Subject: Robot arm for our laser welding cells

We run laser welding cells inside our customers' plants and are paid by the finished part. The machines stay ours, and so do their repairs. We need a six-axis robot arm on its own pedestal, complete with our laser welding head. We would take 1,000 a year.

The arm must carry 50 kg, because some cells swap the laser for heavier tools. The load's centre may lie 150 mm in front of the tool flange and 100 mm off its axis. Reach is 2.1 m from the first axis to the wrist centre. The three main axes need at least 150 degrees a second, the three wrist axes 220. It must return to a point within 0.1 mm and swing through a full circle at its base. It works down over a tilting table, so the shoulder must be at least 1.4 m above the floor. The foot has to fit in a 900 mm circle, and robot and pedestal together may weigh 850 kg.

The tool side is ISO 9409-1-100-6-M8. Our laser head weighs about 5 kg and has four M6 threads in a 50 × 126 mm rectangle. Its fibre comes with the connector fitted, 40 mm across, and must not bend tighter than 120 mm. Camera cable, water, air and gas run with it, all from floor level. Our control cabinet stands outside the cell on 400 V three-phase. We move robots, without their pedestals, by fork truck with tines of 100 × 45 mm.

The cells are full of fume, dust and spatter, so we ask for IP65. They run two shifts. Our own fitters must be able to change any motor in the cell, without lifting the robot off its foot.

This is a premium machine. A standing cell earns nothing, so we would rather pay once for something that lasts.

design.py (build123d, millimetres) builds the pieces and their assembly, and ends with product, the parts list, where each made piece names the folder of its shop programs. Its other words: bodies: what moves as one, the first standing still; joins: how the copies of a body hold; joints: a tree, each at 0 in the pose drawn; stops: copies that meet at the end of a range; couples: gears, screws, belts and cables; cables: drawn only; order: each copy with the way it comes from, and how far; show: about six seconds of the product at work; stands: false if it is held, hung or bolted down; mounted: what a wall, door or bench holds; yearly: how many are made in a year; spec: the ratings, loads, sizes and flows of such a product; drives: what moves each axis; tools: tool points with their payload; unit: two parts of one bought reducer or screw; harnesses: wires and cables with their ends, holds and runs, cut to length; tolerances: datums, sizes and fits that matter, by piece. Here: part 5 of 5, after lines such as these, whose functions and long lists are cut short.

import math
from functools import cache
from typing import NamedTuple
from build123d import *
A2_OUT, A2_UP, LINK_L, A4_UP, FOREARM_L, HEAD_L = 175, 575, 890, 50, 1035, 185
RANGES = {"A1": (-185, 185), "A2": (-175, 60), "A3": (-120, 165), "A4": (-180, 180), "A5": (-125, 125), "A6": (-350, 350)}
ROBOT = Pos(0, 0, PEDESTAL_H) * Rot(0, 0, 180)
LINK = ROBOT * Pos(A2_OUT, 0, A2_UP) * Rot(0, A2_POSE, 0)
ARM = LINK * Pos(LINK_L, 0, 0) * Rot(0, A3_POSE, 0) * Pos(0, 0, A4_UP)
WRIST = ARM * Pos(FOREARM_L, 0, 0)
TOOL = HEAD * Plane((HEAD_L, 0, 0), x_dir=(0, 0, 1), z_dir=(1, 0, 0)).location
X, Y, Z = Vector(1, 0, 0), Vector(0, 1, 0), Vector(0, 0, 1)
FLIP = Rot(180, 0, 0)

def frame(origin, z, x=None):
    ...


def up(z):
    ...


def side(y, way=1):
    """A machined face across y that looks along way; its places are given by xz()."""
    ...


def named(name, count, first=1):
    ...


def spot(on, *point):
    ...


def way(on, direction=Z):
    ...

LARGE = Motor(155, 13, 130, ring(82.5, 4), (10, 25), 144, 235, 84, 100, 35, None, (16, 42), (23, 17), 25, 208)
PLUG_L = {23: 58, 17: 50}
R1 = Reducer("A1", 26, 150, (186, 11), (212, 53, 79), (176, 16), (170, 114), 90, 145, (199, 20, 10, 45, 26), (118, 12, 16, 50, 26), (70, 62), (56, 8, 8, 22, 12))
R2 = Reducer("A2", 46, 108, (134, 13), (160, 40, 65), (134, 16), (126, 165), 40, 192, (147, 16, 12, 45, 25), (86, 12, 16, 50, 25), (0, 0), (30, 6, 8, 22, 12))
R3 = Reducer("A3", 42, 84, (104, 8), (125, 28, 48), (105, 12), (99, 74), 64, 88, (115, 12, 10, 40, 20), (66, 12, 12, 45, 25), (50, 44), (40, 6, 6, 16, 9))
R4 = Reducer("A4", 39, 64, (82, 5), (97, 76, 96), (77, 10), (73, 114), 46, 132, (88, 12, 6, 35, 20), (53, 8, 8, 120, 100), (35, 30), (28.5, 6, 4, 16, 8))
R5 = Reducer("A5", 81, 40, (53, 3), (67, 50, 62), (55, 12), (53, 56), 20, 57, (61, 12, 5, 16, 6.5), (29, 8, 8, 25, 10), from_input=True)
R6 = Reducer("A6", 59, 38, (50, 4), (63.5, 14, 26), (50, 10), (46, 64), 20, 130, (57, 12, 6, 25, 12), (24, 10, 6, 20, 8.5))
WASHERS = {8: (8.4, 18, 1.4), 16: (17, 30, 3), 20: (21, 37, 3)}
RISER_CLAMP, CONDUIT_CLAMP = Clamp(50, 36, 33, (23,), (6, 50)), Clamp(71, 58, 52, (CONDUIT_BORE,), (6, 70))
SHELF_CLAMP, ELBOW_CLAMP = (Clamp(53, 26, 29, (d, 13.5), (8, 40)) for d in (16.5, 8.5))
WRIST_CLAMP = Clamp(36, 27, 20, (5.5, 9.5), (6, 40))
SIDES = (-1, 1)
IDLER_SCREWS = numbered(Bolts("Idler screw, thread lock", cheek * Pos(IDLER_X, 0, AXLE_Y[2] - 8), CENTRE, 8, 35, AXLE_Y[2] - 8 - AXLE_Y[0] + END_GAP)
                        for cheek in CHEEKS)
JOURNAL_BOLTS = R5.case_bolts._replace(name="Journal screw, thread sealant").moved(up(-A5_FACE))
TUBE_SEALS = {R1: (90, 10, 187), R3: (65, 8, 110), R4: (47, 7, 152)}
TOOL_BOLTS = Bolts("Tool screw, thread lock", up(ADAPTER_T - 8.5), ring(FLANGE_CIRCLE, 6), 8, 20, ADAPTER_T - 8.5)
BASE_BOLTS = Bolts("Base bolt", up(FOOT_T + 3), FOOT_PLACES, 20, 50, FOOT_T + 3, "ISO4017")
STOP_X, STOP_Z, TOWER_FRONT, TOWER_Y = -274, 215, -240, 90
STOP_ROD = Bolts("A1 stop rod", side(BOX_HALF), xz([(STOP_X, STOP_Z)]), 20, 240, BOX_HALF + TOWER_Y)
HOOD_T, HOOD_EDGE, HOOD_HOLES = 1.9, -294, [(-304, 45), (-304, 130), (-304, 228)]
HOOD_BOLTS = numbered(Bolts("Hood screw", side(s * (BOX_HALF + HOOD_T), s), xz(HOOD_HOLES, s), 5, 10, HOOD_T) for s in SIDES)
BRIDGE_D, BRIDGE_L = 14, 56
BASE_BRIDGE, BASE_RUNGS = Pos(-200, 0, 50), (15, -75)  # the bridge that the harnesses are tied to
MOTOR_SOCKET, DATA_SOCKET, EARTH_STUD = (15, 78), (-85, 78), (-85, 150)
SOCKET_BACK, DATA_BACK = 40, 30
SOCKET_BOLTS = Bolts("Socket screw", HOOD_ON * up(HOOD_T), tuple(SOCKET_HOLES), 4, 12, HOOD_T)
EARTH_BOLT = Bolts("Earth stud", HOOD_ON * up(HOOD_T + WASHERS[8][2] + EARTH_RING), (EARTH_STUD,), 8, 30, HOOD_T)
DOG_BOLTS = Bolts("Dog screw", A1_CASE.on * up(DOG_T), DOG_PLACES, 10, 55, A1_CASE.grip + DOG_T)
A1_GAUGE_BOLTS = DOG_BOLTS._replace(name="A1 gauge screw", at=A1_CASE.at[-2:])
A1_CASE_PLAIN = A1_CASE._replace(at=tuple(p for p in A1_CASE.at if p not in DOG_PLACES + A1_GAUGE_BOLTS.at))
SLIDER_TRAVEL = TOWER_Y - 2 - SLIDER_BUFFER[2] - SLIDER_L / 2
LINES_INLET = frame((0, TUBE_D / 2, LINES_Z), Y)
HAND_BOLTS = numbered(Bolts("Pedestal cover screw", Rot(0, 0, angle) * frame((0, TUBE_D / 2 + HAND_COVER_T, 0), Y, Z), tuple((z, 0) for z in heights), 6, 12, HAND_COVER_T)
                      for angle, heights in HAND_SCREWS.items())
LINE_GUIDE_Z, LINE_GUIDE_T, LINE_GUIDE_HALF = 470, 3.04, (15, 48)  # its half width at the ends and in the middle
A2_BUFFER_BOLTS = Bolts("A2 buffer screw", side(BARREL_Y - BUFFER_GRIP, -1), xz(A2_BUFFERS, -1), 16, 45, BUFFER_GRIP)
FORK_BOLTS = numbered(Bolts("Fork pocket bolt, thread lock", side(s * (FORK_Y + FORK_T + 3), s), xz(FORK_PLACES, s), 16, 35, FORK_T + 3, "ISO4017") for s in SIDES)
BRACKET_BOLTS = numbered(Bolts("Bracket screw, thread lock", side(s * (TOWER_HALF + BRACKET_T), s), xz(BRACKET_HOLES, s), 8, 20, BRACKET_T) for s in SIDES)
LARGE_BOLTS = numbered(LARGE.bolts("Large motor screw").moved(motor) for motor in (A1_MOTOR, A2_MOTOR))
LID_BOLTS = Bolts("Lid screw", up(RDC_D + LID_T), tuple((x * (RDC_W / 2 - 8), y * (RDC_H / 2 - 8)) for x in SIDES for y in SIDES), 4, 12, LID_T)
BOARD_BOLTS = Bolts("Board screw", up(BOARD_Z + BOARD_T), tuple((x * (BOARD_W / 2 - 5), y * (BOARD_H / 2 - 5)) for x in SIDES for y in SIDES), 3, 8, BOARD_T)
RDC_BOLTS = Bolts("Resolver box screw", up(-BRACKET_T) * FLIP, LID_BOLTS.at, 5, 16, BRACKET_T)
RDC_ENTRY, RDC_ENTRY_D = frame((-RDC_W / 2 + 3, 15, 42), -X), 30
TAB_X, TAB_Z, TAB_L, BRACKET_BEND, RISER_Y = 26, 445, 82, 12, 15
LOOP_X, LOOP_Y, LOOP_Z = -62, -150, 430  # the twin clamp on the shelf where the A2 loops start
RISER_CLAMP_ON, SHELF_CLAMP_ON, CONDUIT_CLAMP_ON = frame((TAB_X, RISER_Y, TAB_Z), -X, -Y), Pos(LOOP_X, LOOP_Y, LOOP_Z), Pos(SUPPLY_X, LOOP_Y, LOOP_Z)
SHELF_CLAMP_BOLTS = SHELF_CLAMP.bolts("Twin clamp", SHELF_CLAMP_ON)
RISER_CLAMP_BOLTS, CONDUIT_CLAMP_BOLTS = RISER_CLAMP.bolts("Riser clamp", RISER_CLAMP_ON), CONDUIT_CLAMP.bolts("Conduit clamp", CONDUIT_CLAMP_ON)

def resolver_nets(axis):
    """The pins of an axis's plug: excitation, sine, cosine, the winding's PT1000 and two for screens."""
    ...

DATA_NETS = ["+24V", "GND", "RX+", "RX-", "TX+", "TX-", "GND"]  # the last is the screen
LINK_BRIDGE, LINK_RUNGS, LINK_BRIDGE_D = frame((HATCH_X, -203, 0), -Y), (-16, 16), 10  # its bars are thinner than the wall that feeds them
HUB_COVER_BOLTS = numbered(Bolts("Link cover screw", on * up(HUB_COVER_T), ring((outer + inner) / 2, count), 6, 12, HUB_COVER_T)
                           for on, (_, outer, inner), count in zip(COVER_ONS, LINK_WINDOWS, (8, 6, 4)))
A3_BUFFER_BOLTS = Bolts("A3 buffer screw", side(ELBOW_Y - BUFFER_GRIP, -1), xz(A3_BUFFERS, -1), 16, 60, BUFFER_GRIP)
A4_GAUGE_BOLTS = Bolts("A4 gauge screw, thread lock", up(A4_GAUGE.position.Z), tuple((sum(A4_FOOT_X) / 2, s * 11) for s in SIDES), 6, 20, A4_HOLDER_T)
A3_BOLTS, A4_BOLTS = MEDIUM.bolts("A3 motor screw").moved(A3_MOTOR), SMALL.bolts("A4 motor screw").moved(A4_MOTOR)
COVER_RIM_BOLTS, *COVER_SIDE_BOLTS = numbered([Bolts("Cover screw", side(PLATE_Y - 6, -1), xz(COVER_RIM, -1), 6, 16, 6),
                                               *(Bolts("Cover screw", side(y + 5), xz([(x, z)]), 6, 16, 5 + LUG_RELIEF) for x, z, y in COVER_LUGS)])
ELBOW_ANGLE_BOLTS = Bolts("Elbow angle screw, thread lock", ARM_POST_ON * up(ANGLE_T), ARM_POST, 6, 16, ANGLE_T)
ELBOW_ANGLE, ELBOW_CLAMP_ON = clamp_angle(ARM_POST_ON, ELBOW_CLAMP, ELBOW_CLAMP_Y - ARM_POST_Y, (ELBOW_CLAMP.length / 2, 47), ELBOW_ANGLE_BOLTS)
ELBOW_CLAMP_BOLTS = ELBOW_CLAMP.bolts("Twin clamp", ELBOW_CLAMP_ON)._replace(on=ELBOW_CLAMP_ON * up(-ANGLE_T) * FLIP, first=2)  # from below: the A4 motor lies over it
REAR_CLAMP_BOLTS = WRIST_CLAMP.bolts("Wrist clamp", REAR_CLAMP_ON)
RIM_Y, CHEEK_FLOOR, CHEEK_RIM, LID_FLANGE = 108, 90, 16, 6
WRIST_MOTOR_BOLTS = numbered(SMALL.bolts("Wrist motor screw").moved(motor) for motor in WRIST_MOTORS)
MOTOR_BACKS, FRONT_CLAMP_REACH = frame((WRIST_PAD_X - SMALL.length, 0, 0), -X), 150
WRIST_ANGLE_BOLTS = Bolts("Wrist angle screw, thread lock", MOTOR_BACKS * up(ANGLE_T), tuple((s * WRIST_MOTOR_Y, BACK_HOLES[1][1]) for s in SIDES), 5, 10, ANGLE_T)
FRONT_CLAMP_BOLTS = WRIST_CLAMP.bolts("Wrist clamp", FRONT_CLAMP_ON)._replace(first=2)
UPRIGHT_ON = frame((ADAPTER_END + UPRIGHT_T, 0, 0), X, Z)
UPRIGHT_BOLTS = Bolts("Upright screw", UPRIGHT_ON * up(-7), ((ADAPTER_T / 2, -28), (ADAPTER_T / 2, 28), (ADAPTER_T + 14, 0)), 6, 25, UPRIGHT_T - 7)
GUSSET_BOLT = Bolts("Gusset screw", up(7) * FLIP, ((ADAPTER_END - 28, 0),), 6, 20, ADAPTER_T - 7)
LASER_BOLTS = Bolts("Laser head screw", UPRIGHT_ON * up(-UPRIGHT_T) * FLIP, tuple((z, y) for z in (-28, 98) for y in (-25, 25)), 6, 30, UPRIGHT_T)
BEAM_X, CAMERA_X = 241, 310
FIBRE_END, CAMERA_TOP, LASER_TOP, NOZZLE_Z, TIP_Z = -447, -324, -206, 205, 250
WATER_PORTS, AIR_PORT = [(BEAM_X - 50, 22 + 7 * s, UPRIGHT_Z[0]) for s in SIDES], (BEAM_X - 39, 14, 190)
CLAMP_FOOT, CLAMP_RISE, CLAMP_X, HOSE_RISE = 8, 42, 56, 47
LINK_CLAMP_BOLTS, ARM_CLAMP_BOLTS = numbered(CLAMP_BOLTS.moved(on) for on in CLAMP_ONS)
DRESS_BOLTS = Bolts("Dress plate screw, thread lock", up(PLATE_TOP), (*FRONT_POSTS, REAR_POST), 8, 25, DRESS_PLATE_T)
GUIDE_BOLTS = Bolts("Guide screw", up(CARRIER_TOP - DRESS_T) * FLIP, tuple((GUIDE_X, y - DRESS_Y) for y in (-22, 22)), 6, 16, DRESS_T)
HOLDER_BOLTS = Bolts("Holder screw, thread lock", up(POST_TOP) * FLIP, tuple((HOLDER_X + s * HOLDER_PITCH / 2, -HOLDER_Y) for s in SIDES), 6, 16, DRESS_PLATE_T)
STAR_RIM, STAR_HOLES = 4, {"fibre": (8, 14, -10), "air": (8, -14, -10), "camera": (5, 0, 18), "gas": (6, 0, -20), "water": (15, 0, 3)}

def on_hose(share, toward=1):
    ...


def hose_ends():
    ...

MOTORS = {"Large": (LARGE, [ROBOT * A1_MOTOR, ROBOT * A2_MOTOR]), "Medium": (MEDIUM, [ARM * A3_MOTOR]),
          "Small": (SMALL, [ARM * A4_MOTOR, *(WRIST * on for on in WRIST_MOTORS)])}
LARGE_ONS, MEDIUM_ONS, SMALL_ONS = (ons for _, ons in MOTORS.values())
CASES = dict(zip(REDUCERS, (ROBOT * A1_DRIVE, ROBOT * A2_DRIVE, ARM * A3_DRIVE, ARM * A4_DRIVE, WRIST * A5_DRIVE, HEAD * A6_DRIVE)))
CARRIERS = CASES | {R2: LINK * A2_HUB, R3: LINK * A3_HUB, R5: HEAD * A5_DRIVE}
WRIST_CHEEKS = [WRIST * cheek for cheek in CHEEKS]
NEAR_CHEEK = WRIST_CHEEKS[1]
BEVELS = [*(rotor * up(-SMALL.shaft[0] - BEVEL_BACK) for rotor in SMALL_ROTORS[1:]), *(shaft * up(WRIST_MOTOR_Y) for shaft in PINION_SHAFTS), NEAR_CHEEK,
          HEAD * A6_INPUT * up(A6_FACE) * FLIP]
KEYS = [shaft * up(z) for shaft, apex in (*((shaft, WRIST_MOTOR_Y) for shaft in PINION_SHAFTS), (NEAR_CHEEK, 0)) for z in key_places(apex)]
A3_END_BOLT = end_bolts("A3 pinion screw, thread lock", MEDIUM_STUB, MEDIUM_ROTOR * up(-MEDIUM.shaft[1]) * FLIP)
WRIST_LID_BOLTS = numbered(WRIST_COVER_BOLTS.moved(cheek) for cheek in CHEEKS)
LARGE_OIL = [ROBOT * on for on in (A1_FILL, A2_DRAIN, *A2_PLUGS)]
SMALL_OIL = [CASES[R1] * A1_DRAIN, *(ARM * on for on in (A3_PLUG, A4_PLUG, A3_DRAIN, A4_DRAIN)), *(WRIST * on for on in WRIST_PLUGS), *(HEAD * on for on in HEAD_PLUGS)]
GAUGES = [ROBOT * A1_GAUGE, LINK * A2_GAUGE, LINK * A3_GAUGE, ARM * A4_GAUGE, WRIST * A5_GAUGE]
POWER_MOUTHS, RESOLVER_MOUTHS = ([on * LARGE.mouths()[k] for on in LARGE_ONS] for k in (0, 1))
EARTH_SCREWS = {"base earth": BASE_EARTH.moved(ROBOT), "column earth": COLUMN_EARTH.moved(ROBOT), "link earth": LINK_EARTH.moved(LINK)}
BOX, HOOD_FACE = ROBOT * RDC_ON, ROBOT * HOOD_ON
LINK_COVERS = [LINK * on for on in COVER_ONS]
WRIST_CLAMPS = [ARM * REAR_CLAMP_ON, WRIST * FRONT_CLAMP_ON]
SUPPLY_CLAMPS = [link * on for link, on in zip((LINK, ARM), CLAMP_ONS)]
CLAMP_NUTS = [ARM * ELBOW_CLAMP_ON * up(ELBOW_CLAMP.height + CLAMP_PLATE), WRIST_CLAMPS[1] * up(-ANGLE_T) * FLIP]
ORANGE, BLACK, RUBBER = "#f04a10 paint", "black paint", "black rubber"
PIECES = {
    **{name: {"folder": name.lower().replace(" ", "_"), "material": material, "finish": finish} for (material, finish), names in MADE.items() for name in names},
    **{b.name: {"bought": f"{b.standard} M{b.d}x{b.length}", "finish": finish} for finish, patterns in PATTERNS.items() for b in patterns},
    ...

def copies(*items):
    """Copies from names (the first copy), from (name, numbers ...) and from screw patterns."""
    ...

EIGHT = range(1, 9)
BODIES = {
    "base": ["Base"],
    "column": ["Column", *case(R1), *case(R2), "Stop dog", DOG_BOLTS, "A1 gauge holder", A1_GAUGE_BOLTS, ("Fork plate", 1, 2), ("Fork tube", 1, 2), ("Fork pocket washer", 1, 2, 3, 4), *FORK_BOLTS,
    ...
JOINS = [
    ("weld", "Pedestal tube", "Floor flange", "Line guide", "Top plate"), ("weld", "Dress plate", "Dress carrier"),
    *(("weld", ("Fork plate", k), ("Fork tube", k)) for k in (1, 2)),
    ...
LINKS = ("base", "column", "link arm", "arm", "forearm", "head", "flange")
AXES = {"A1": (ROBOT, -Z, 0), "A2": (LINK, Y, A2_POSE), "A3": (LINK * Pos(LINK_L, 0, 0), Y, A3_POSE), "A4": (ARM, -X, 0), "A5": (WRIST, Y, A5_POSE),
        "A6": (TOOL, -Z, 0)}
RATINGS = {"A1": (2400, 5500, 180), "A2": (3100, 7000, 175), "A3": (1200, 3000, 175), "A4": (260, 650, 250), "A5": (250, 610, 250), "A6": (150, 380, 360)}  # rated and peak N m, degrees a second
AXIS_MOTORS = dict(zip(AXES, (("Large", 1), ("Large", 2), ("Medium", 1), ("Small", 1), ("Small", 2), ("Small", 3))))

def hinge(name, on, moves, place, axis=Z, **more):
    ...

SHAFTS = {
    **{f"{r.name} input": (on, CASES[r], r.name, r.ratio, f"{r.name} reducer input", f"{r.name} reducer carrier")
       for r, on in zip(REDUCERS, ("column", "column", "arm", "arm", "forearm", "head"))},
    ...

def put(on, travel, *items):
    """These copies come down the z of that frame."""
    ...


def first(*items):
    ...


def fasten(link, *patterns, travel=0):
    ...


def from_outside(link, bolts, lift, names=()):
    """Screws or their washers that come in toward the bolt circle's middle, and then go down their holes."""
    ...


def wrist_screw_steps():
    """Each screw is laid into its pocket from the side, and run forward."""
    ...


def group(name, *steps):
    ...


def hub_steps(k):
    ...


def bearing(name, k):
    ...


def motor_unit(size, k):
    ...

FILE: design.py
def reducer_group(r, *more):
    """A reducer with its O-ring, centre gear and cable tube."""
    unit = first(*(f"{r.name} reducer {part}" for part in ("case", "carrier", "input")), (f"{r.name} main bearing", 1, 2))
    wheel = [put(CASES[r], 20, f"{r.name} wheel"), *fasten(CASES[r], r.wheel_bolts)] if r.wheel_screws else []
    return group(f"{r.name} drive", unit, put(CASES[r] * r.seat * FLIP, r.tail[1], f"{r.name} O-ring"), *wheel,
                 *[put(CASES[r], 220, f"{r.name} cable tube")] * (r in TUBE_SEALS), *more)


def large_motor_steps(k):
    on = LARGE_ONS[k - 1]
    return [group(f"input shaft {k}", first(("Input shaft", k)), put(on, 50, *bearing("Input", 2 * k - 1)), put(on, 35, *bearing("Input", 2 * k)),
                  put(on, 20, ("Input shim", k)), put(on, 20, ("Input shaft circlip", k))),
            put(on, 110, f"@input shaft {k}"), put(on, 25, ("Input bore circlip", k)), put(on, 20, ("Input seal", k)),
            group(f"motor {k}", first(*motor_unit("Large", k)), put(on * FLIP, 40, ("Spline O-ring", k))), put(on, 50, f"@motor {k}"),
            *fasten(ROBOT, LARGE_BOLTS[k - 1])]


def bevel_steps(k):
    return [put(BEVELS[k - 1] * FLIP, 30, (name, k)) for name in ("Bevel shim", "Bevel gear")] + hub_steps(k + 1)


def small_motor_group(k, *gear_steps):
    return group(f"A{k + 3} motor", first(*motor_unit("Small", k)), put(SMALL_ONS[k - 1] * FLIP, 45, ("Small motor O-ring", k)), *gear_steps)


def keys(k):
    return put(KEYS[2 * k - 1] * Rot(0, 90, 0), 10, ("Key", 2 * k - 1, 2 * k))


def cheek_steps(k):
    """One side's pinion shaft, spur train and motor."""
    cheek = WRIST_CHEEKS[k - 1]
    return [group(f"pinion shaft {k}", first(("Pinion shaft", k)), put(cheek * FLIP, 40, *bearing("Wrist", 2 * k - 1)), put(cheek, 40, *bearing("Wrist", 2 * k)),
                  keys(k), *bevel_steps(k + 2)),
            put(cheek, 70, f"@pinion shaft {k}"), put(cheek, 25, ("Wrist circlip", k)), put(cheek, 25, ("Wrist pinion", k), ("Wrist wheel", k)), *hub_steps(k + 7),
            *hub_steps(k + 9),
            group(f"idler {k}", first(("Wrist idler", k)), put(cheek, 20, *bearing("Wrist", k + 6)), put(cheek, 30, ("Idler axle", k))),
            put(cheek, 30, f"@idler {k}"), *fasten(WRIST, IDLER_SCREWS[k - 1]),
            small_motor_group(k + 1, *bevel_steps(k)), put(SMALL_ONS[k], 65, f"@A{k + 4} motor"), *fasten(WRIST, WRIST_MOTOR_BOLTS[k - 1]),
            put(cheek, 15, ("Wrist cover seal", k)), put(cheek, 30, ("Wrist cover", k)), *fasten(WRIST, WRIST_LID_BOLTS[k - 1])]


def fittings(name, ons, *numbers):
    return [put(ons[k - 1], 25, (name, k)) for k in numbers]


DOWN, FAR, NEAR = FLIP, ROBOT * side(0, -1), ROBOT * side(0)
ARM_FRONT = ARM * frame((0, 0, 0), X)
ORDER = [
    first("Floor flange"), put(Pos(), 30, "Pedestal tube"), put(Pos(), 600, "Line guide"), put(Pos(), 30, "Top plate"), put(Pos(), 30, ("Base pin", 1, 2)),
    put(Pos(), 60, ("Anchor", *EIGHT)), put(Pos(), 50, ("Anchor washer", *EIGHT)), put(Pos(), 50, ("Anchor nut", *EIGHT)),
    group("column", first("Column"), put(DOWN, 130, "A1 tube seal"), reducer_group(R1), put(DOWN, 140, "@A1 drive"), *fasten(ROBOT, A1_CASE_PLAIN),
          put(DOWN, 60, "Stop dog"), put(DOWN, 30, ("Gauge dowel", 1, 2)), put(DOWN, 60, "A1 gauge holder"), *fasten(ROBOT, DOG_BOLTS, A1_GAUGE_BOLTS),
          reducer_group(R2), put(FAR, 200, "@A2 drive"), *fasten(CASES[R2], R2.case_bolts), *large_motor_steps(1), *large_motor_steps(2),
          put(FAR, 70, ("Buffer", 1, 2)), *fasten(ROBOT, A2_BUFFER_BOLTS), *fittings("Large oil plug", LARGE_OIL, 1, 2, 3, 4, 5),
          *fittings("Small oil plug", SMALL_OIL, 1), *fittings("Gauge cartridge", GAUGES, 1),
          group("base", first("Base"), put(Pos(), 70, "Stop slider", ("A1 buffer", 1, 2)), *fasten(ROBOT, STOP_ROD)),
          put(DOWN, 80, "@base"), *fasten(CARRIERS[R1], R1.output_bolts)),
    put(Pos(), 30, "@column"), *from_outside(ROBOT, BASE_BOLTS, 10, named("Base washer", 8)), *from_outside(ROBOT, BASE_BOLTS, 56),
    group("resolver box", first("Resolver box"), put(BOX, 70, "Resolver board"), *fasten(BOX, BOARD_BOLTS), put(BOX * RDC_ENTRY, 20, "Box grommet"),
          put(BOX * FLIP, 10, "Box bracket"), *fasten(BOX, RDC_BOLTS)),
    put(NEAR, 120, "@resolver box"), put(FAR, 30, "Loop bracket"), *fasten(ROBOT, *BRACKET_BOLTS),
    put(FAR, 100, "Link arm"), *fasten(CARRIERS[R2], R2.output_bolts),
    group("arm", first("Arm housing"), put(FAR, 80, "A3 tube seal"), reducer_group(R3), put(FAR, 90, "@A3 drive"), *fasten(CASES[R3], R3.case_bolts),
          put(FAR, 50, ("Buffer", 3, 4)), *fasten(ARM, A3_BUFFER_BOLTS),
          put(ARM_FRONT, 80, "A4 tube seal"), reducer_group(R4, put(ARM_FRONT, 20, "Forearm"), *fasten(CARRIERS[R4], R4.output_bolts)),
          put(ARM_FRONT, 80, "@A4 drive"), *from_outside(CASES[R4], R4.case_bolts, 115),
          small_motor_group(1, put(SMALL_ONS[0] * FLIP, 30, "A4 pinion"), *hub_steps(1)), put(SMALL_ONS[0], 420, "@A4 motor"), *fasten(ARM, A4_BOLTS, travel=380),
          group("A3 motor", first(*motor_unit("Medium", 1)), put(FAR, 45, "Medium motor O-ring"), put(FAR, 30, "A3 pinion"), put(FAR, 10, "A3 pinion washer"),
                *fasten(Pos(), A3_END_BOLT)), put(NEAR, 50, "@A3 motor"), *fasten(ARM, A3_BOLTS),
          *fittings("Small oil plug", SMALL_OIL, 2, 3, 4, 5), put(ARM, 20, "A4 gauge holder"), *fasten(ARM, A4_GAUGE_BOLTS), put(ARM, 30, ("Gauge dowel", 3, 4)),
          {"put": copies("Elbow angle"), "path": [way(ARM, Y * 10), way(ARM, -Z * 160)]}, *fasten(ARM, ELBOW_ANGLE_BOLTS)),
    put(NEAR, 70, "@arm"), *fasten(CARRIERS[R3], R3.output_bolts), *fittings("Gauge cartridge", GAUGES, 2, 3, 4),
    group("wrist", first("Wrist housing"), put(ARM_FRONT, 180, "Head"), reducer_group(R5), put(FAR, 95, "@A5 drive"), *fasten(CASES[R5], R5.case_bolts),
          put(NEAR, 110, ("A5 output washer", *EIGHT)), *fasten(CARRIERS[R5], R5.output_bolts),
          put(NEAR, 70, *bearing("Head", 1)), put(NEAR, 60, "Head seal"),
          reducer_group(R6, *bevel_steps(6)), put(TOOL, 180, "@A6 drive"), *fasten(CASES[R6], R6.case_bolts),
          put(TOOL, 20, "Tool flange"), *fasten(CARRIERS[R6], R6.output_bolts),
          group("journal", first("Journal"), put(FAR, 55, ("A5 O-ring", 2)), put(NEAR, 25, *bearing("Wrist", 6)), put(NEAR, 15, ("Wrist circlip", 3)),
                group("cross shaft", first("Cross shaft"), keys(3)), put(FAR, 90, "@cross shaft"),
                put(FAR, 40, *bearing("Wrist", 5)), *bevel_steps(5)),
          put(NEAR, 110, "@journal"), *fasten(NEAR_CHEEK, JOURNAL_BOLTS), *cheek_steps(1), *cheek_steps(2),
          put(ARM_FRONT * FLIP, 20, ("Wrist dowel", 1, 2)), *fittings("Small oil plug", SMALL_OIL, *range(6, 12)), *fittings("Gauge cartridge", GAUGES, 5),
          put(WRIST * MOTOR_BACKS, 20, "Wrist angle"), *fasten(WRIST, WRIST_ANGLE_BOLTS),
          put(ARM, 20, ("Wrist clamp", 2)), *fasten(WRIST, FRONT_CLAMP_BOLTS), put(CLAMP_NUTS[1], 15, "Wrist clamp nut")),
    put(ARM_FRONT, 340, "@wrist"), *wrist_screw_steps(),
    put(NEAR, 40, "Wrist clamp"), *fasten(ARM, REAR_CLAMP_BOLTS),
    put(NEAR, 60, "Elbow clamp"), *fasten(ARM, ELBOW_CLAMP_BOLTS), {"put": copies("Elbow clamp nut"), "path": [way(ARM, Z * 9), way(ARM, Y * 60)]},
    put(ROBOT * RISER_CLAMP_ON, 20, "Riser clamp"), {"put": RISER_CLAMP_BOLTS.copies, "path": [way(ROBOT, -X * 88), way(ROBOT, Z * 300)]},
    put(ROBOT, 20, "Shelf clamp"), *fasten(ROBOT, SHELF_CLAMP_BOLTS),
    *(step for k, (name, b) in enumerate(EARTH_SCREWS.items(), 1)
      for step in (group(name, first(b), put(b.on * FLIP, 15, ("Earth washer", k))), put(b.on, 20, f"@{name}"))),
    *(put(on, 20, (name, k)) for name, ons in (("Power plug", POWER_MOUTHS), ("Resolver plug", RESOLVER_MOUTHS)) for k, on in enumerate(ons, 1)),
    group("bracket", first("Adapter plate"), put(TOOL * FLIP, 15, "Tool dowel", "Centring ring"), put(TOOL, 15, "Gusset"), *fasten(TOOL, GUSSET_BOLT),
          put(TOOL * UPRIGHT_ON, 20, "Upright"), *fasten(TOOL, UPRIGHT_BOLTS)),
    put(TOOL, 20, "@bracket"), *fasten(TOOL, TOOL_BOLTS), put(TOOL * UPRIGHT_ON, 20, "Laser head", "Laser nozzle", "Fibre plug", "Camera"),
    *fasten(TOOL, LASER_BOLTS),
    put(FAR, 20, "Supply clamp"), *fasten(LINK, LINK_CLAMP_BOLTS),
    group("dress carrier", first("Dress plate"), put(ARM, 20, "Dress carrier"), put(ARM, 20, "Hose guide"), *fasten(ARM, GUIDE_BOLTS), put(ARM, 20, "Hose holder"),
          *fasten(ARM, HOLDER_BOLTS), put(ARM, 20, ("Supply clamp", 2)), *fasten(ARM, ARM_CLAMP_BOLTS)),
    put(ARM, 20, "@dress carrier"), *fasten(ARM, DRESS_BOLTS),
    put(ARM_FRONT * FLIP, 30, "Return spring"), put(ARM_FRONT * FLIP, 30, "Seat ring"), put(ARM_FRONT, 30, "Stop ring"),
    {"put": copies("Dress hose"), "in_place": "threaded"},
    *(put(ARM * on, 25, ("Cable star", k)) for k, on in enumerate(hose_ends(), 1)),
    put(ROBOT, 20, "Conduit clamp"), *fasten(ROBOT, CONDUIT_CLAMP_BOLTS),
    put(LINES_INLET, 25, "Pedestal grommet"), put(Pos(), 25, "Guide grommet"), put(LINES_INLET, 20, "Pedestal cover"), *fasten(Pos(), *HAND_BOLTS),
    group("hood", first("Hood"), put(HOOD_FACE * FLIP, 50, "Motor socket", "Data socket"), *fasten(ROBOT, SOCKET_BOLTS),
          put(HOOD_FACE, 35, "Socket nut", "Stud washer"), *fasten(ROBOT, EARTH_BOLT),
          put(HOOD_FACE * FLIP, 30, "Earth nut")),
    put(ROBOT * frame((0, 0, 0), -X), 40, "@hood"), *fasten(ROBOT, *HOOD_BOLTS),
    group("shoulder cover", first("Link grommet"), *(put(LINK_COVERS[0] * side(0, s), 30, ("Shoulder cover", k)) for k, s in ((1, 1), (2, -1)))),
    put(FAR, 20, "@shoulder cover"), put(FAR, 20, "Elbow cover", "Hatch cover"), *fasten(LINK, *HUB_COVER_BOLTS),
    put(NEAR, 20, "Lid seal"), put(NEAR, 80, "Resolver lid"), *fasten(BOX, LID_BOLTS), put(NEAR, 210, "Arm cover"), *fasten(ARM, COVER_RIM_BOLTS, *COVER_SIDE_BOLTS),
    *(step for k, on in enumerate((FAR, NEAR), 1)
      for step in (group(f"fork pocket {k}", first(("Fork plate", k)), put(on, 20, ("Fork tube", k))), put(on, 20, f"@fork pocket {k}"),
                                                              put(on, 10, ("Fork pocket washer", 2 * k - 1, 2 * k)), *fasten(ROBOT, FORK_BOLTS[k - 1]))),
]

# Wiring. The cabinet, with the main switch and each circuit's breaker, is left out; its cables end at the hood.
#   560 V link: a servo amplifier for each axis (at 1.2 N m an ampere: A1 and A2 18.3 A, A3 9.2 A, A4 to A6 2.5 A; 2.5 times that for a second),
#   by the motor socket and three cores to each winding. At A2's 4920 rpm a winding gives back 357 V of the link's 396.
#   24 V, 1 A a brake: an output for each, by the socket's brake module. The cabinet's two stop circuits cut amplifiers and brake outputs together.
#   24 V, 0.3 A: by the data socket, with the RS-422 line, to the resolver board, which makes 5 V and 3.3 V from it.
#   The board feeds and reads each motor's resolver and winding sensor, by a screened resolver cable.
#   Earth: from the socket's leading contact, which lies on its housing, to a crimped star; from there to the hood's stud, to the base and to each motor,
#   which earths its link; from the column to the link arm.
# The power lines are loose PTFE cores, which bear 650 degrees of twist a metre or more. Inside the castings they lie in a braid or sleeve; from the top of
# the A1 tube to the A1 and A2 plugs, and round A2 into the link arm, they lie in closed, corrugated robot conduit (EN 60204-1, 13.4.2).
# A resolver beyond A2 has two thin cables, one for excitation and sensor and one for sine and cosine; they bear 528, and the data cable 466.
# Twist each way, on what lies along the axis alone: A1, 185 degrees on 370 mm of the cores (500 a metre) and 480 of the data cable (385);
# A3, clamped untwisted at mid-range, 143 on 325 (440); A4, 180 on 540 (335).
# The wrist's leads are plugged and clamped before the forearm's mouth. As the wrist goes home their slack is drawn back under the arm cover,
# and the clamps there are closed. The cables' ways
MOTOR_ONS = dict(zip(AXES, (*LARGE_ONS, *MEDIUM_ONS, *SMALL_ONS)))
MOTOR_CORES = {"Large": (4, 18.3), "Medium": (1.5, 9.2), "Small": (0.5, 2.5)}  # mm2 and amps of a phase
BRAKE_CORE, BRAKE_PINS = 0.25, 20  # the socket's brake module follows its power pins
WHOLE_CABLE, HALF_CABLES = [range(1, 10)], [(1, 2, 7, 8, 9), (3, 4, 5, 6, 10)]  # the pins of a resolver's cables; a cable's last takes its screen
CORE_COLOURS = ("white", "brown", "green", "yellow", "grey", "pink", "blue", "red")


def led(link, *points):
    return [spot(link, *p) for p in points]


def tie(name, link, at, along, **more):
    return {"tie": f"{name}-1", "at": spot(link, *at), "along": way(link, along), **more}


def bridge_ties(k, bundles):
    """The ties of harness k in the base and the link arm, for bundles of those diameters."""
    bridges = {"base": ("Base", ROBOT * BASE_BRIDGE, BASE_RUNGS), "link": ("Link arm", LINK * LINK_BRIDGE, LINK_RUNGS)}
    return {hold: tie(name, on, (0, rungs[k], (BRIDGE_D + d) / 2), X) for (hold, (name, on, rungs)), d in zip(bridges.items(), bundles)}


def clamped(copy, clamp, on, k=0, toward=1):
    """A hold in bore k of a block clamp."""
    return {"by": copy, "at": spot(on, clamp.places[0][k], 0, clamp.height / 2), "along": way(on, Y * toward), "after": copy}


def end(copy, by, mouth, **more):
    return {"on": copy, "by": by, "at": spot(mouth, 0, 0, 0), "out": way(mouth), "row": way(mouth, X), **more}


def motor_ends(k, pins, drawn):
    """The plugs on the power sockets (k = 0) or the resolver sockets of all motors."""
    ends = {}
    for axis, (size, number) in AXIS_MOTORS.items():
        m = MOTORS[size][0]
        mouth, by = MOTOR_ONS[axis] * m.mouths()[k], f"M{m.plugs[k]} {pins}"
        more = {"drawn": f"{drawn}-{number}"} if m is LARGE else {"after": "Wrist angle-1" if axis in ("A5", "A6") else "@wrist"}
        ends[axis] = end(f"{size} motor case-{number}", by, mouth * up(PLUG_L[m.plugs[k]] if m is LARGE else 0), fitted_in_place=True, keyed="coded inserts", **more)
    return ends


def panel_end(name, by, place, back, **more):
    return end("Hood-1", by, HOOD_FACE * Pos(*place, back), drawn=f"{name}-1", fitted_in_place=True, **more)


def earth_end(bolts, out):
    return {"on": bolts.copies[0], "by": "ring M6", "at": spot(bolts.on, 0, 0, -bolts.grip), "out": out, "row": way(bolts.on)}


def core(size, colour):
    return f"{size:g} mm2 PTFE 1000 V {colour}"


def motor_wires(k, axis):
    """The three phases, the earth core and the brake's pair."""
    size, amps = MOTOR_CORES[AXIS_MOTORS[axis][0]]
    phases = [[f"{axis} {phase}", f"socket.{3 * k + n}", f"{axis}.{pin}", core(size, colour), amps]
              for n, (phase, pin, colour) in enumerate((("U", 1, "black"), ("V", 2, "brown"), ("W", 4, "grey")), 1)]
    brake = [[f"{axis} brake{pole}", f"socket.{BRAKE_PINS + 2 * k + n}", f"{axis}.{4 + n}", core(BRAKE_CORE, colour), 1]
             for n, (pole, colour) in enumerate((("+", "red"), ("-", "blue")), 1)]
    return [*phases, ["PE", "star.1", f"{axis}.3", core(size, "green-yellow"), 0], *brake]


def signal_cable(start, finish, nets, pins, amps):
    colours = [*CORE_COLOURS[:len(pins) - 1], "screen"]
    return {"kind": f"{len(pins) - 1}x0.08 screened robot cable, twisted pairs", "from": start, "to": finish,
            "cores": [[nets[pin - 1], str(pin), str(pin), colour, amps * (colour != "screen")] for pin, colour in zip(pins, colours)]}


def braided(*via):
    return {"via": list(via), "cover": "braid"}


def sleeved(*via):
    return {"via": list(via), "cover": "sleeve"}


def ducted(*via, size=12):
    return {"via": list(via), "cover": f"conduit {size}"}


def shoulder_loop(s):
    """From the shelf round A2, and along its axis into the link arm."""
    loop = led(ROBOT, (LOOP_X + 16 * s, -290, LOOP_Z + 16), (4 + 18 * s, -400 + 12 * s, 472), (88 + 8 * s, -440 + 22 * s, 520), (160 - 12 * s, -396 + 8 * s, 562))
    return [*loop, *led(LINK, (0, -335, 9 * s), (0, -295, 9 * s), (14, -256, 10 * s), (70, -230, 12 * s), (220, -228, 20 * s))]


def shared_runs(s, lengths):
    """Through the link arm and along A3, round the arm's rear, and along A4 to the wrist's motors: both harnesses go this way, each on its side."""
    elbow = [*led(LINK, (600, -238, 20 * s), (760, -262, 12 * s), (LINK_L - 45, -274, 10 * s), (LINK_L - 10, -260, 9 * s), (LINK_L, -228, 9 * s), (LINK_L, -170, 9 * s)),
             *led(ARM, (9 * s, -50, -A4_UP))]
    arch = led(ARM, (-9 + 14 * s, 130 + 6 * s, -46), (-44 + 8 * s, 134 + 7 * s, -30 + 3 * s))
    rear = led(ARM, (-130, 108, -8 + 8 * s), (-156 - 3 * s, 62, 4 + 8 * s), (-146 - 3 * s, 14, 10 * s))
    return [braided("link", lengths[0], *elbow, "elbow"), braided("elbow", lengths[1], *arch, "branch"), braided("branch", lengths[2], *rear, "rear"),
            sleeved("branch", 130 + 5 * s, *led(ARM, (-116, 104, 15 * s), (-106, 70, 15 * s)), "A4"),
            sleeved("rear", lengths[3], *led(ARM, (170, 3 * s, 6 * s), (335, 6 * s, 3 * s)), "front"),
            *(sleeved("front", length, *led(ARM, (528, 5 * s + t * (24 - 13 * s), 6 * s * (t != s))), axis) for axis, t, length in zip(("A5", "A6"), SIDES, lengths[4:]))]


def shared_holds(k):
    """The twin clamps of harness k on the shelf, at A3 and on both sides of A4, and the A4 motor's branch."""
    return {"shelf": clamped("Shelf clamp-1", SHELF_CLAMP, ROBOT * SHELF_CLAMP_ON, k, -1), "elbow": clamped("Elbow clamp-1", ELBOW_CLAMP, ARM * ELBOW_CLAMP_ON, k),
            "branch": {"at": spot(ARM, -82, 132, -14 + 8 * SIDES[k]), "along": way(ARM, Vector(-3, -1, 1).normalized())},
            "rear": clamped("Wrist clamp-1", WRIST_CLAMP, WRIST_CLAMPS[0], k),
            "front": clamped("Wrist clamp-2", WRIST_CLAMP, WRIST_CLAMPS[1], k, -1)}


MOTOR_HARNESS = {
    "name": "Motor cables", "after": "@arm",
    "ends": {"socket": panel_end("Motor socket", "heavy-duty 32", MOTOR_SOCKET, SOCKET_BACK, amps=40), **motor_ends(0, 6, "Power plug"),
             "star": {"by": "splice", "at": spot(ROBOT, -262, 15, 80), "along": way(ROBOT, X)},
             "earth": {"on": "Earth stud-1", "by": "ring M8", "at": spot(HOOD_FACE, *EARTH_STUD, HOOD_T + WASHERS[8][2]), "out": way(HOOD_FACE, X),
                       "row": way(HOOD_FACE)},
             **{name: earth_end(bolts, out)
                for (name, bolts), out in zip(EARTH_SCREWS.items(), (way(ROBOT, -Z), way(ROBOT, Vector(-1, 0, -1).normalized()), way(LINK, -X)))}},
    "holds": {**bridge_ties(0, (15, 16.5)), **shared_holds(0), "riser": {"at": spot(ROBOT, 10, RISER_Y, 365), "along": way(ROBOT, Z)},
              "column": clamped("Riser clamp-1", RISER_CLAMP, ROBOT * RISER_CLAMP_ON)},
    "runs": [["socket", 115, "star"], braided("star", 67, "base"), ["star", 200, *led(ROBOT, (-300, -10, 125)), "earth"],
             ["star", 165, *led(ROBOT, (-322, 30, 135)), "base earth"],
             ["column earth", 420, *led(ROBOT, (84, 128, 512), (56, 112, 500), (36, 76, 500), (28, 0, 500), (-10, -50, 490), (-62, -90, 462), (-75, -120, 446)), "shelf"],
             ["link", 515, *led(LINK, (600, -215, -42), (790, -215, -48)), "link earth"],
             braided("base", 560, *led(ROBOT, (-120, 34, 48), (-45, 52, 32), (8, 36, 50), (14, 16, 110), (13, 15, 200)), "riser"),
             ducted("riser", 80, "column", size=17),
             ducted("column", 285, *led(ROBOT, (-12, 28, 500), (-72, 42, 486), (-121, 69, 468), (-147, 89, 492)), "A1"),
             ducted("column", 350, *led(ROBOT, (0, 28, 500), (-32, 52, 532), (-44, 90, 564), (-46, 140, 590), (-42, 195, 612)), "A2"),
             ducted("column", 315, *led(ROBOT, (-8, 16, 492), (-46, 6, 492), (-78, -34, 470), (-78, -92, 448)), "shelf"),
             ducted("shelf", 1080, *shoulder_loop(-1), "link"),
             *shared_runs(-1, (900, 100, 220, 582, 105, 115)),
             sleeved("elbow", 275, *led(ARM, (-10, 134, -70), (10, 124, -108), (58, 104, -130), (62, 60, -156)), "A3")],
    "wires": [*(["PE", *ends, core(4, "green-yellow")]
                for ends in (("socket.PE", "star.1"), ("star.1", "earth.1"), ("star.1", "base earth.1"), ("column earth.1", "link earth.1"))),
              *(wire for k, axis in enumerate(AXES) for wire in motor_wires(k, axis))],
}
SIGNAL_HARNESS = {
    "name": "Resolver cables", "after": "@arm",
    "ends": {"socket": panel_end("Data socket", "M23 12", DATA_SOCKET, DATA_BACK), **motor_ends(1, 12, "Resolver plug"),
             **{f"J{k}": {"board": "Resolver board-1", "ref": f"J{k}", "keyed": "numbered sleeves"} for k in range(1, 8)}},
    "holds": {**bridge_ties(1, (5, 14.5)), **shared_holds(1),
              "entry": {"by": "Box grommet-1", "at": spot(BOX * RDC_ENTRY, 0, 0, -2), "along": way(BOX * RDC_ENTRY)},
              "fork": {"at": spot(BOX * RDC_ENTRY, 0, 0, 14), "along": way(BOX * RDC_ENTRY)}},
    "runs": [["socket", 195, "base"],
             ["base", 925, *led(ROBOT, (-130, -70, 44), (-80, -20, 26), (-40, 22, 34), (-18, 20, 80), (-16, 20, 200), (-16, 20, 380), (-24, 22, 470), (-54, 28, 540),
                              (-66, 72, 582), (-60, 120, 568)), "fork"],
             ["fork", 16, "entry"],
             *(["entry", length, f"J{k}"] for k, length in enumerate((130, 125, 115, 115, 112, 115, 100), 1)),
             ["fork", 230, *led(ROBOT, (-64, 146, 572), (-88, 172, 572), (-108, 150, 538), (-120, 110, 536)), "A1"],
             ["fork", 190, *led(ROBOT, (-54, 146, 566), (-42, 190, 578), (-35, 235, 590)), "A2"],
             braided("fork", 390, *led(ROBOT, (-68, 116, 572), (-86, 70, 576), (-88, 10, 534), (-62, -40, 494), (-48, -92, 452)), "shelf"),
             braided("shelf", 985, *shoulder_loop(1), "link"),
             *shared_runs(1, (895, 132, 230, 586, 110, 105)),
             sleeved("elbow", 255, *led(ARM, (22, 130, -58), (48, 124, -92), (72, 114, -128), (66, 92, -158)), "A3")],
    "cables": [signal_cable("J7", "socket", DATA_NETS, range(1, len(DATA_NETS) + 1), 0.3),
               *(signal_cable(f"J{k}", axis, resolver_nets(k), pins, 0.02) for k, axis in enumerate(AXES, 1) for pins in (HALF_CABLES if k > 2 else WHOLE_CABLE))],
}

# Laser, chiller, gas bottle and compressor are left out. The head's lines come in low through the pedestal, and rise loose and straight along A1 for a metre.
# Nothing grips them over two metres there, so the fibre twists 85 degrees a metre (185, if the straight stretch took all). From the shelf on they run outside
# in one divisible conduit, which crosses A2 and A3 by bending, on a radius of 115 or more. The fibre keeps its connectors. Their way
SUPPLY_LINES = (("yellow armoured robot fibre", 8), ("black Cat6 robot cable", 5), *[("blue PU hose 6x4", 6), ("red PU hose 6x4", 6)] * 2,
                ("black PU hose 8x6, cross jet air", 8), ("black PU hose 6x4, shielding gas", 6))

SUPPLY_HARNESS = {
    "name": "Laser supply", "after": "Dress hose-1",
    "ends": {"supply": {"by": "open", "at": spot(LINES_INLET, 0, 0, 50), "out": way(LINES_INLET, -Z)},
             "dress pack": end("Cable star-1", "fitting", ARM * on_hose(0, -1) * Pos(0, CLAMP_RISE - HOSE_RISE, STAR_RIM))},
    "holds": {"gland": {"by": "Pedestal grommet-1", "at": spot(LINES_INLET, 0, 0, -5), "along": way(LINES_INLET, -Z)},
              "shelf": clamped("Conduit clamp-1", CONDUIT_CLAMP, ROBOT * CONDUIT_CLAMP_ON, toward=-1),
              **{hold: {"by": f"Supply clamp-{k}", "at": spot(on, 0, 0, CLAMP_RISE), "along": way(on, X * toward)}
                 for k, (hold, on, toward) in enumerate(zip(("link", "arm"), SUPPLY_CLAMPS, (1, -1)), 1)}},
    "runs": [["supply", 55, "gland"],
             ["gland", 2060, *led(Pos(), (0, 170, 150), (0, 60, 70), (0, -80, 60), (0, -165, 160), (0, -120, 300), (0, -30, 400), (0, 0, LINE_GUIDE_Z), (0, 0, 760)),
              *led(ROBOT, (-4, -6, 100), (-6, -10, 320), (-2, -44, 416)), "shelf"],
             ducted("shelf", 1170, *led(ROBOT, (0, -330, 450), (30, -490, 480), (120, -560, 590)), *led(LINK, (190, -500, 0), (320, -390, 0)), "link", size=29),
             ducted("link", 1110, *led(ARM, (20, -335, -220), (130, -330, -200), (215, -300, -80), (250, -215, 50), (200, -112, 148)), "arm", size=29),
             ducted("arm", 44, "dress pack", size=29)],
    "cables": [{"kind": kind, "d": d, "from": "supply", "to": "dress pack"} for kind, d in SUPPLY_LINES],
}


def passing(body, link, *points):
    """Places (x, y, z, direction) of a line."""
    return [[body, spot(link, x, y, z), way(link, Vector(along).normalized())] for x, y, z, along in points]


def tool_line(name, finish, *onward):
    """A supply line goes on through the dress hose, which pays it out; the wrist turns only as far as that allows."""
    d, x, y = STAR_HOLES[name]
    return {"d": d, "finish": finish, "through": [*(p for k in range(33) for p in passing("arm", ARM * on_hose(k / 32), (x, y, 0, Z))), *onward]}


WATER_SPLIT = (-30, -RIM_Y - 32, 108)
TOOL_LINES = [
    tool_line("fibre", "yellow plastic",
              *passing("flange", TOOL, (-51, 20, -438, (1, -0.1, 0.1)), (77, 10, -460, (1, -0.1, -0.3)), (198, 2, -492, X), (BEAM_X, 0, FIBRE_END, Z))),
    tool_line("camera", RUBBER, *passing("flange", TOOL, (-40, 10, -465, (1, 0, 0.1)), (190, 14, -508, X), (CAMERA_X, 0, CAMERA_TOP - 50, Z),
                                         (CAMERA_X, 0, CAMERA_TOP, Z))),
    tool_line("gas", RUBBER, *passing("flange", TOOL, (-40, 34, -465, (1, 0, 0.1)), (190, 26, -508, X), (CAMERA_X, 23, CAMERA_TOP - 50, Z),
                                      (CAMERA_X, 23, LASER_TOP + 10, Z), (CAMERA_X + 12, 0, -40, Z), (CAMERA_X - 8, 0, 100, (-0.4, 0, 1)),
                                      (BEAM_X + 27, 0, 165, (-1, 0, 0.8)))),
    tool_line("water", RUBBER, *passing("arm", ARM, (815, -75, 126, (1, -0.6, -0.1))), *passing("forearm", WRIST, (*WATER_SPLIT, (1, 0, -0.1)))),
    tool_line("air", RUBBER, *passing("arm", ARM, (810, -85, 110, (1, -0.6, -0.1))), *passing("forearm", WRIST, (*(Vector(WATER_SPLIT) - (0, 8, 16)), (1, 0, -0.1))),
              *passing("flange", TOOL, (BEAM_X - 40, 56, -50, (0.2, -0.2, 1)), (BEAM_X - 42, 62, 120, Z), (*(Vector(AIR_PORT) + Y * 16), -Y))),
    *({"d": 6, "finish": f"{colour} plastic",
       "through": [*passing("forearm", WRIST, (WATER_SPLIT[0], WATER_SPLIT[1] + 4 * s, WATER_SPLIT[2] + rise, (1, 0, 0.3))),
                   *passing("flange", TOOL, (*port, along))]}
      for colour, s, inlet in zip(("blue", "red"), SIDES, WATER_PORTS)
      for rise, port, along in ((4, (BEAM_X - 12, 5 * s, -322), X), (-4, Vector(inlet) - Z * 16, Z))),
]

product = {
    "name": "Six-axis industrial robot, 50 kg at 2.1 m, with laser welding head, on a pedestal",
    "yearly": 1000,
    "pieces": PIECES,
    "bodies": {name: copies(*items) for name, items in BODIES.items()},
    "joins": [[copies(held)[0], other, how] for how, held, *others in JOINS for other in copies(*others)],
    # The ranges are the bare robot's. Within them the laser head can meet the forearm and the pedestal; the cell's program keeps it clear
    "joints": [*(hinge(name, *LINKS[k:k + 2], place, axis, range=[end - pose for end in RANGES[name]])
                 for k, (name, (place, axis, pose)) in enumerate(AXES.items())),
               *(hinge(name, on, name, place) for name, (on, place, *_) in SHAFTS.items()),
               {"name": "A1 stop", "type": "slide", "on": "base", "moves": "stop slider", "at": spot(ROBOT, STOP_X, 0, STOP_Z), "axis": way(ROBOT, Y),
                "range": [-SLIDER_TRAVEL, SLIDER_TRAVEL]}],
    "couples": [{"follows": name, "drive": drive, "ratio": ratio, "between": copies(*gears), **({"unit": True} if drive in AXES else {})}
                for name, (_, _, drive, ratio, *gears) in SHAFTS.items()],
    "stops": [{"joint": "A1 stop", "at": s * SLIDER_TRAVEL, "between": copies("Stop slider", ("A1 buffer", k))} for k, s in enumerate(SIDES, 1)],
    "drives": [{"joint": name, "by": copies((f"{size} motor stator", k), (f"{size} motor rotor", k)), **dict(zip(("rated", "peak", "speed"), RATINGS[name])),
                "brake": True, **({"with": "A5"} if name == "A6" else {})}
               for name, (size, k) in AXIS_MOTORS.items()],
    "tools": [{"on": "Tool flange-1", "at": spot(TOOL, 0, 0, 0), "payload_kg": 50}],
    "order": ORDER,
    "tolerances": {"together": [["A4 gauge holder", "Arm housing"]]},
    "harnesses": [MOTOR_HARNESS, SIGNAL_HARNESS, SUPPLY_HARNESS],
    "cables": TOOL_LINES,
    "show": [{"move": {"A1": 25, "A2": 12, "A3": -4, "A5": -8, "A6": 30}, "seconds": 1.2},
             {"move": {"A1": -25, "A2": 12, "A3": -4, "A5": -8, "A6": -30}, "seconds": 1.6, "steady": True},
             {"move": {"A1": -30, "A2": -10, "A3": -20, "A4": 40, "A5": 10, "A6": -45}, "seconds": 1.2},
             {"move": {"A1": 165, "A2": 5, "A3": -25, "A4": -30, "A5": 15, "A6": 45}, "seconds": 1.8},
             {"move": dict.fromkeys(AXES, 0), "seconds": 1.6}],
    "stands": False,
    "mounted": copies("Floor flange", ("Anchor", *EIGHT)),
    # IP65 is that of the motors, plugs, oil chambers and resolver box, each by itself; the cable ways are open
    "spec": {"grams": 533000 + 215000 + 20000, "ip": 65, "volts": 400, "mates": [["Tool flange-1", "PCD 100"]]},
}
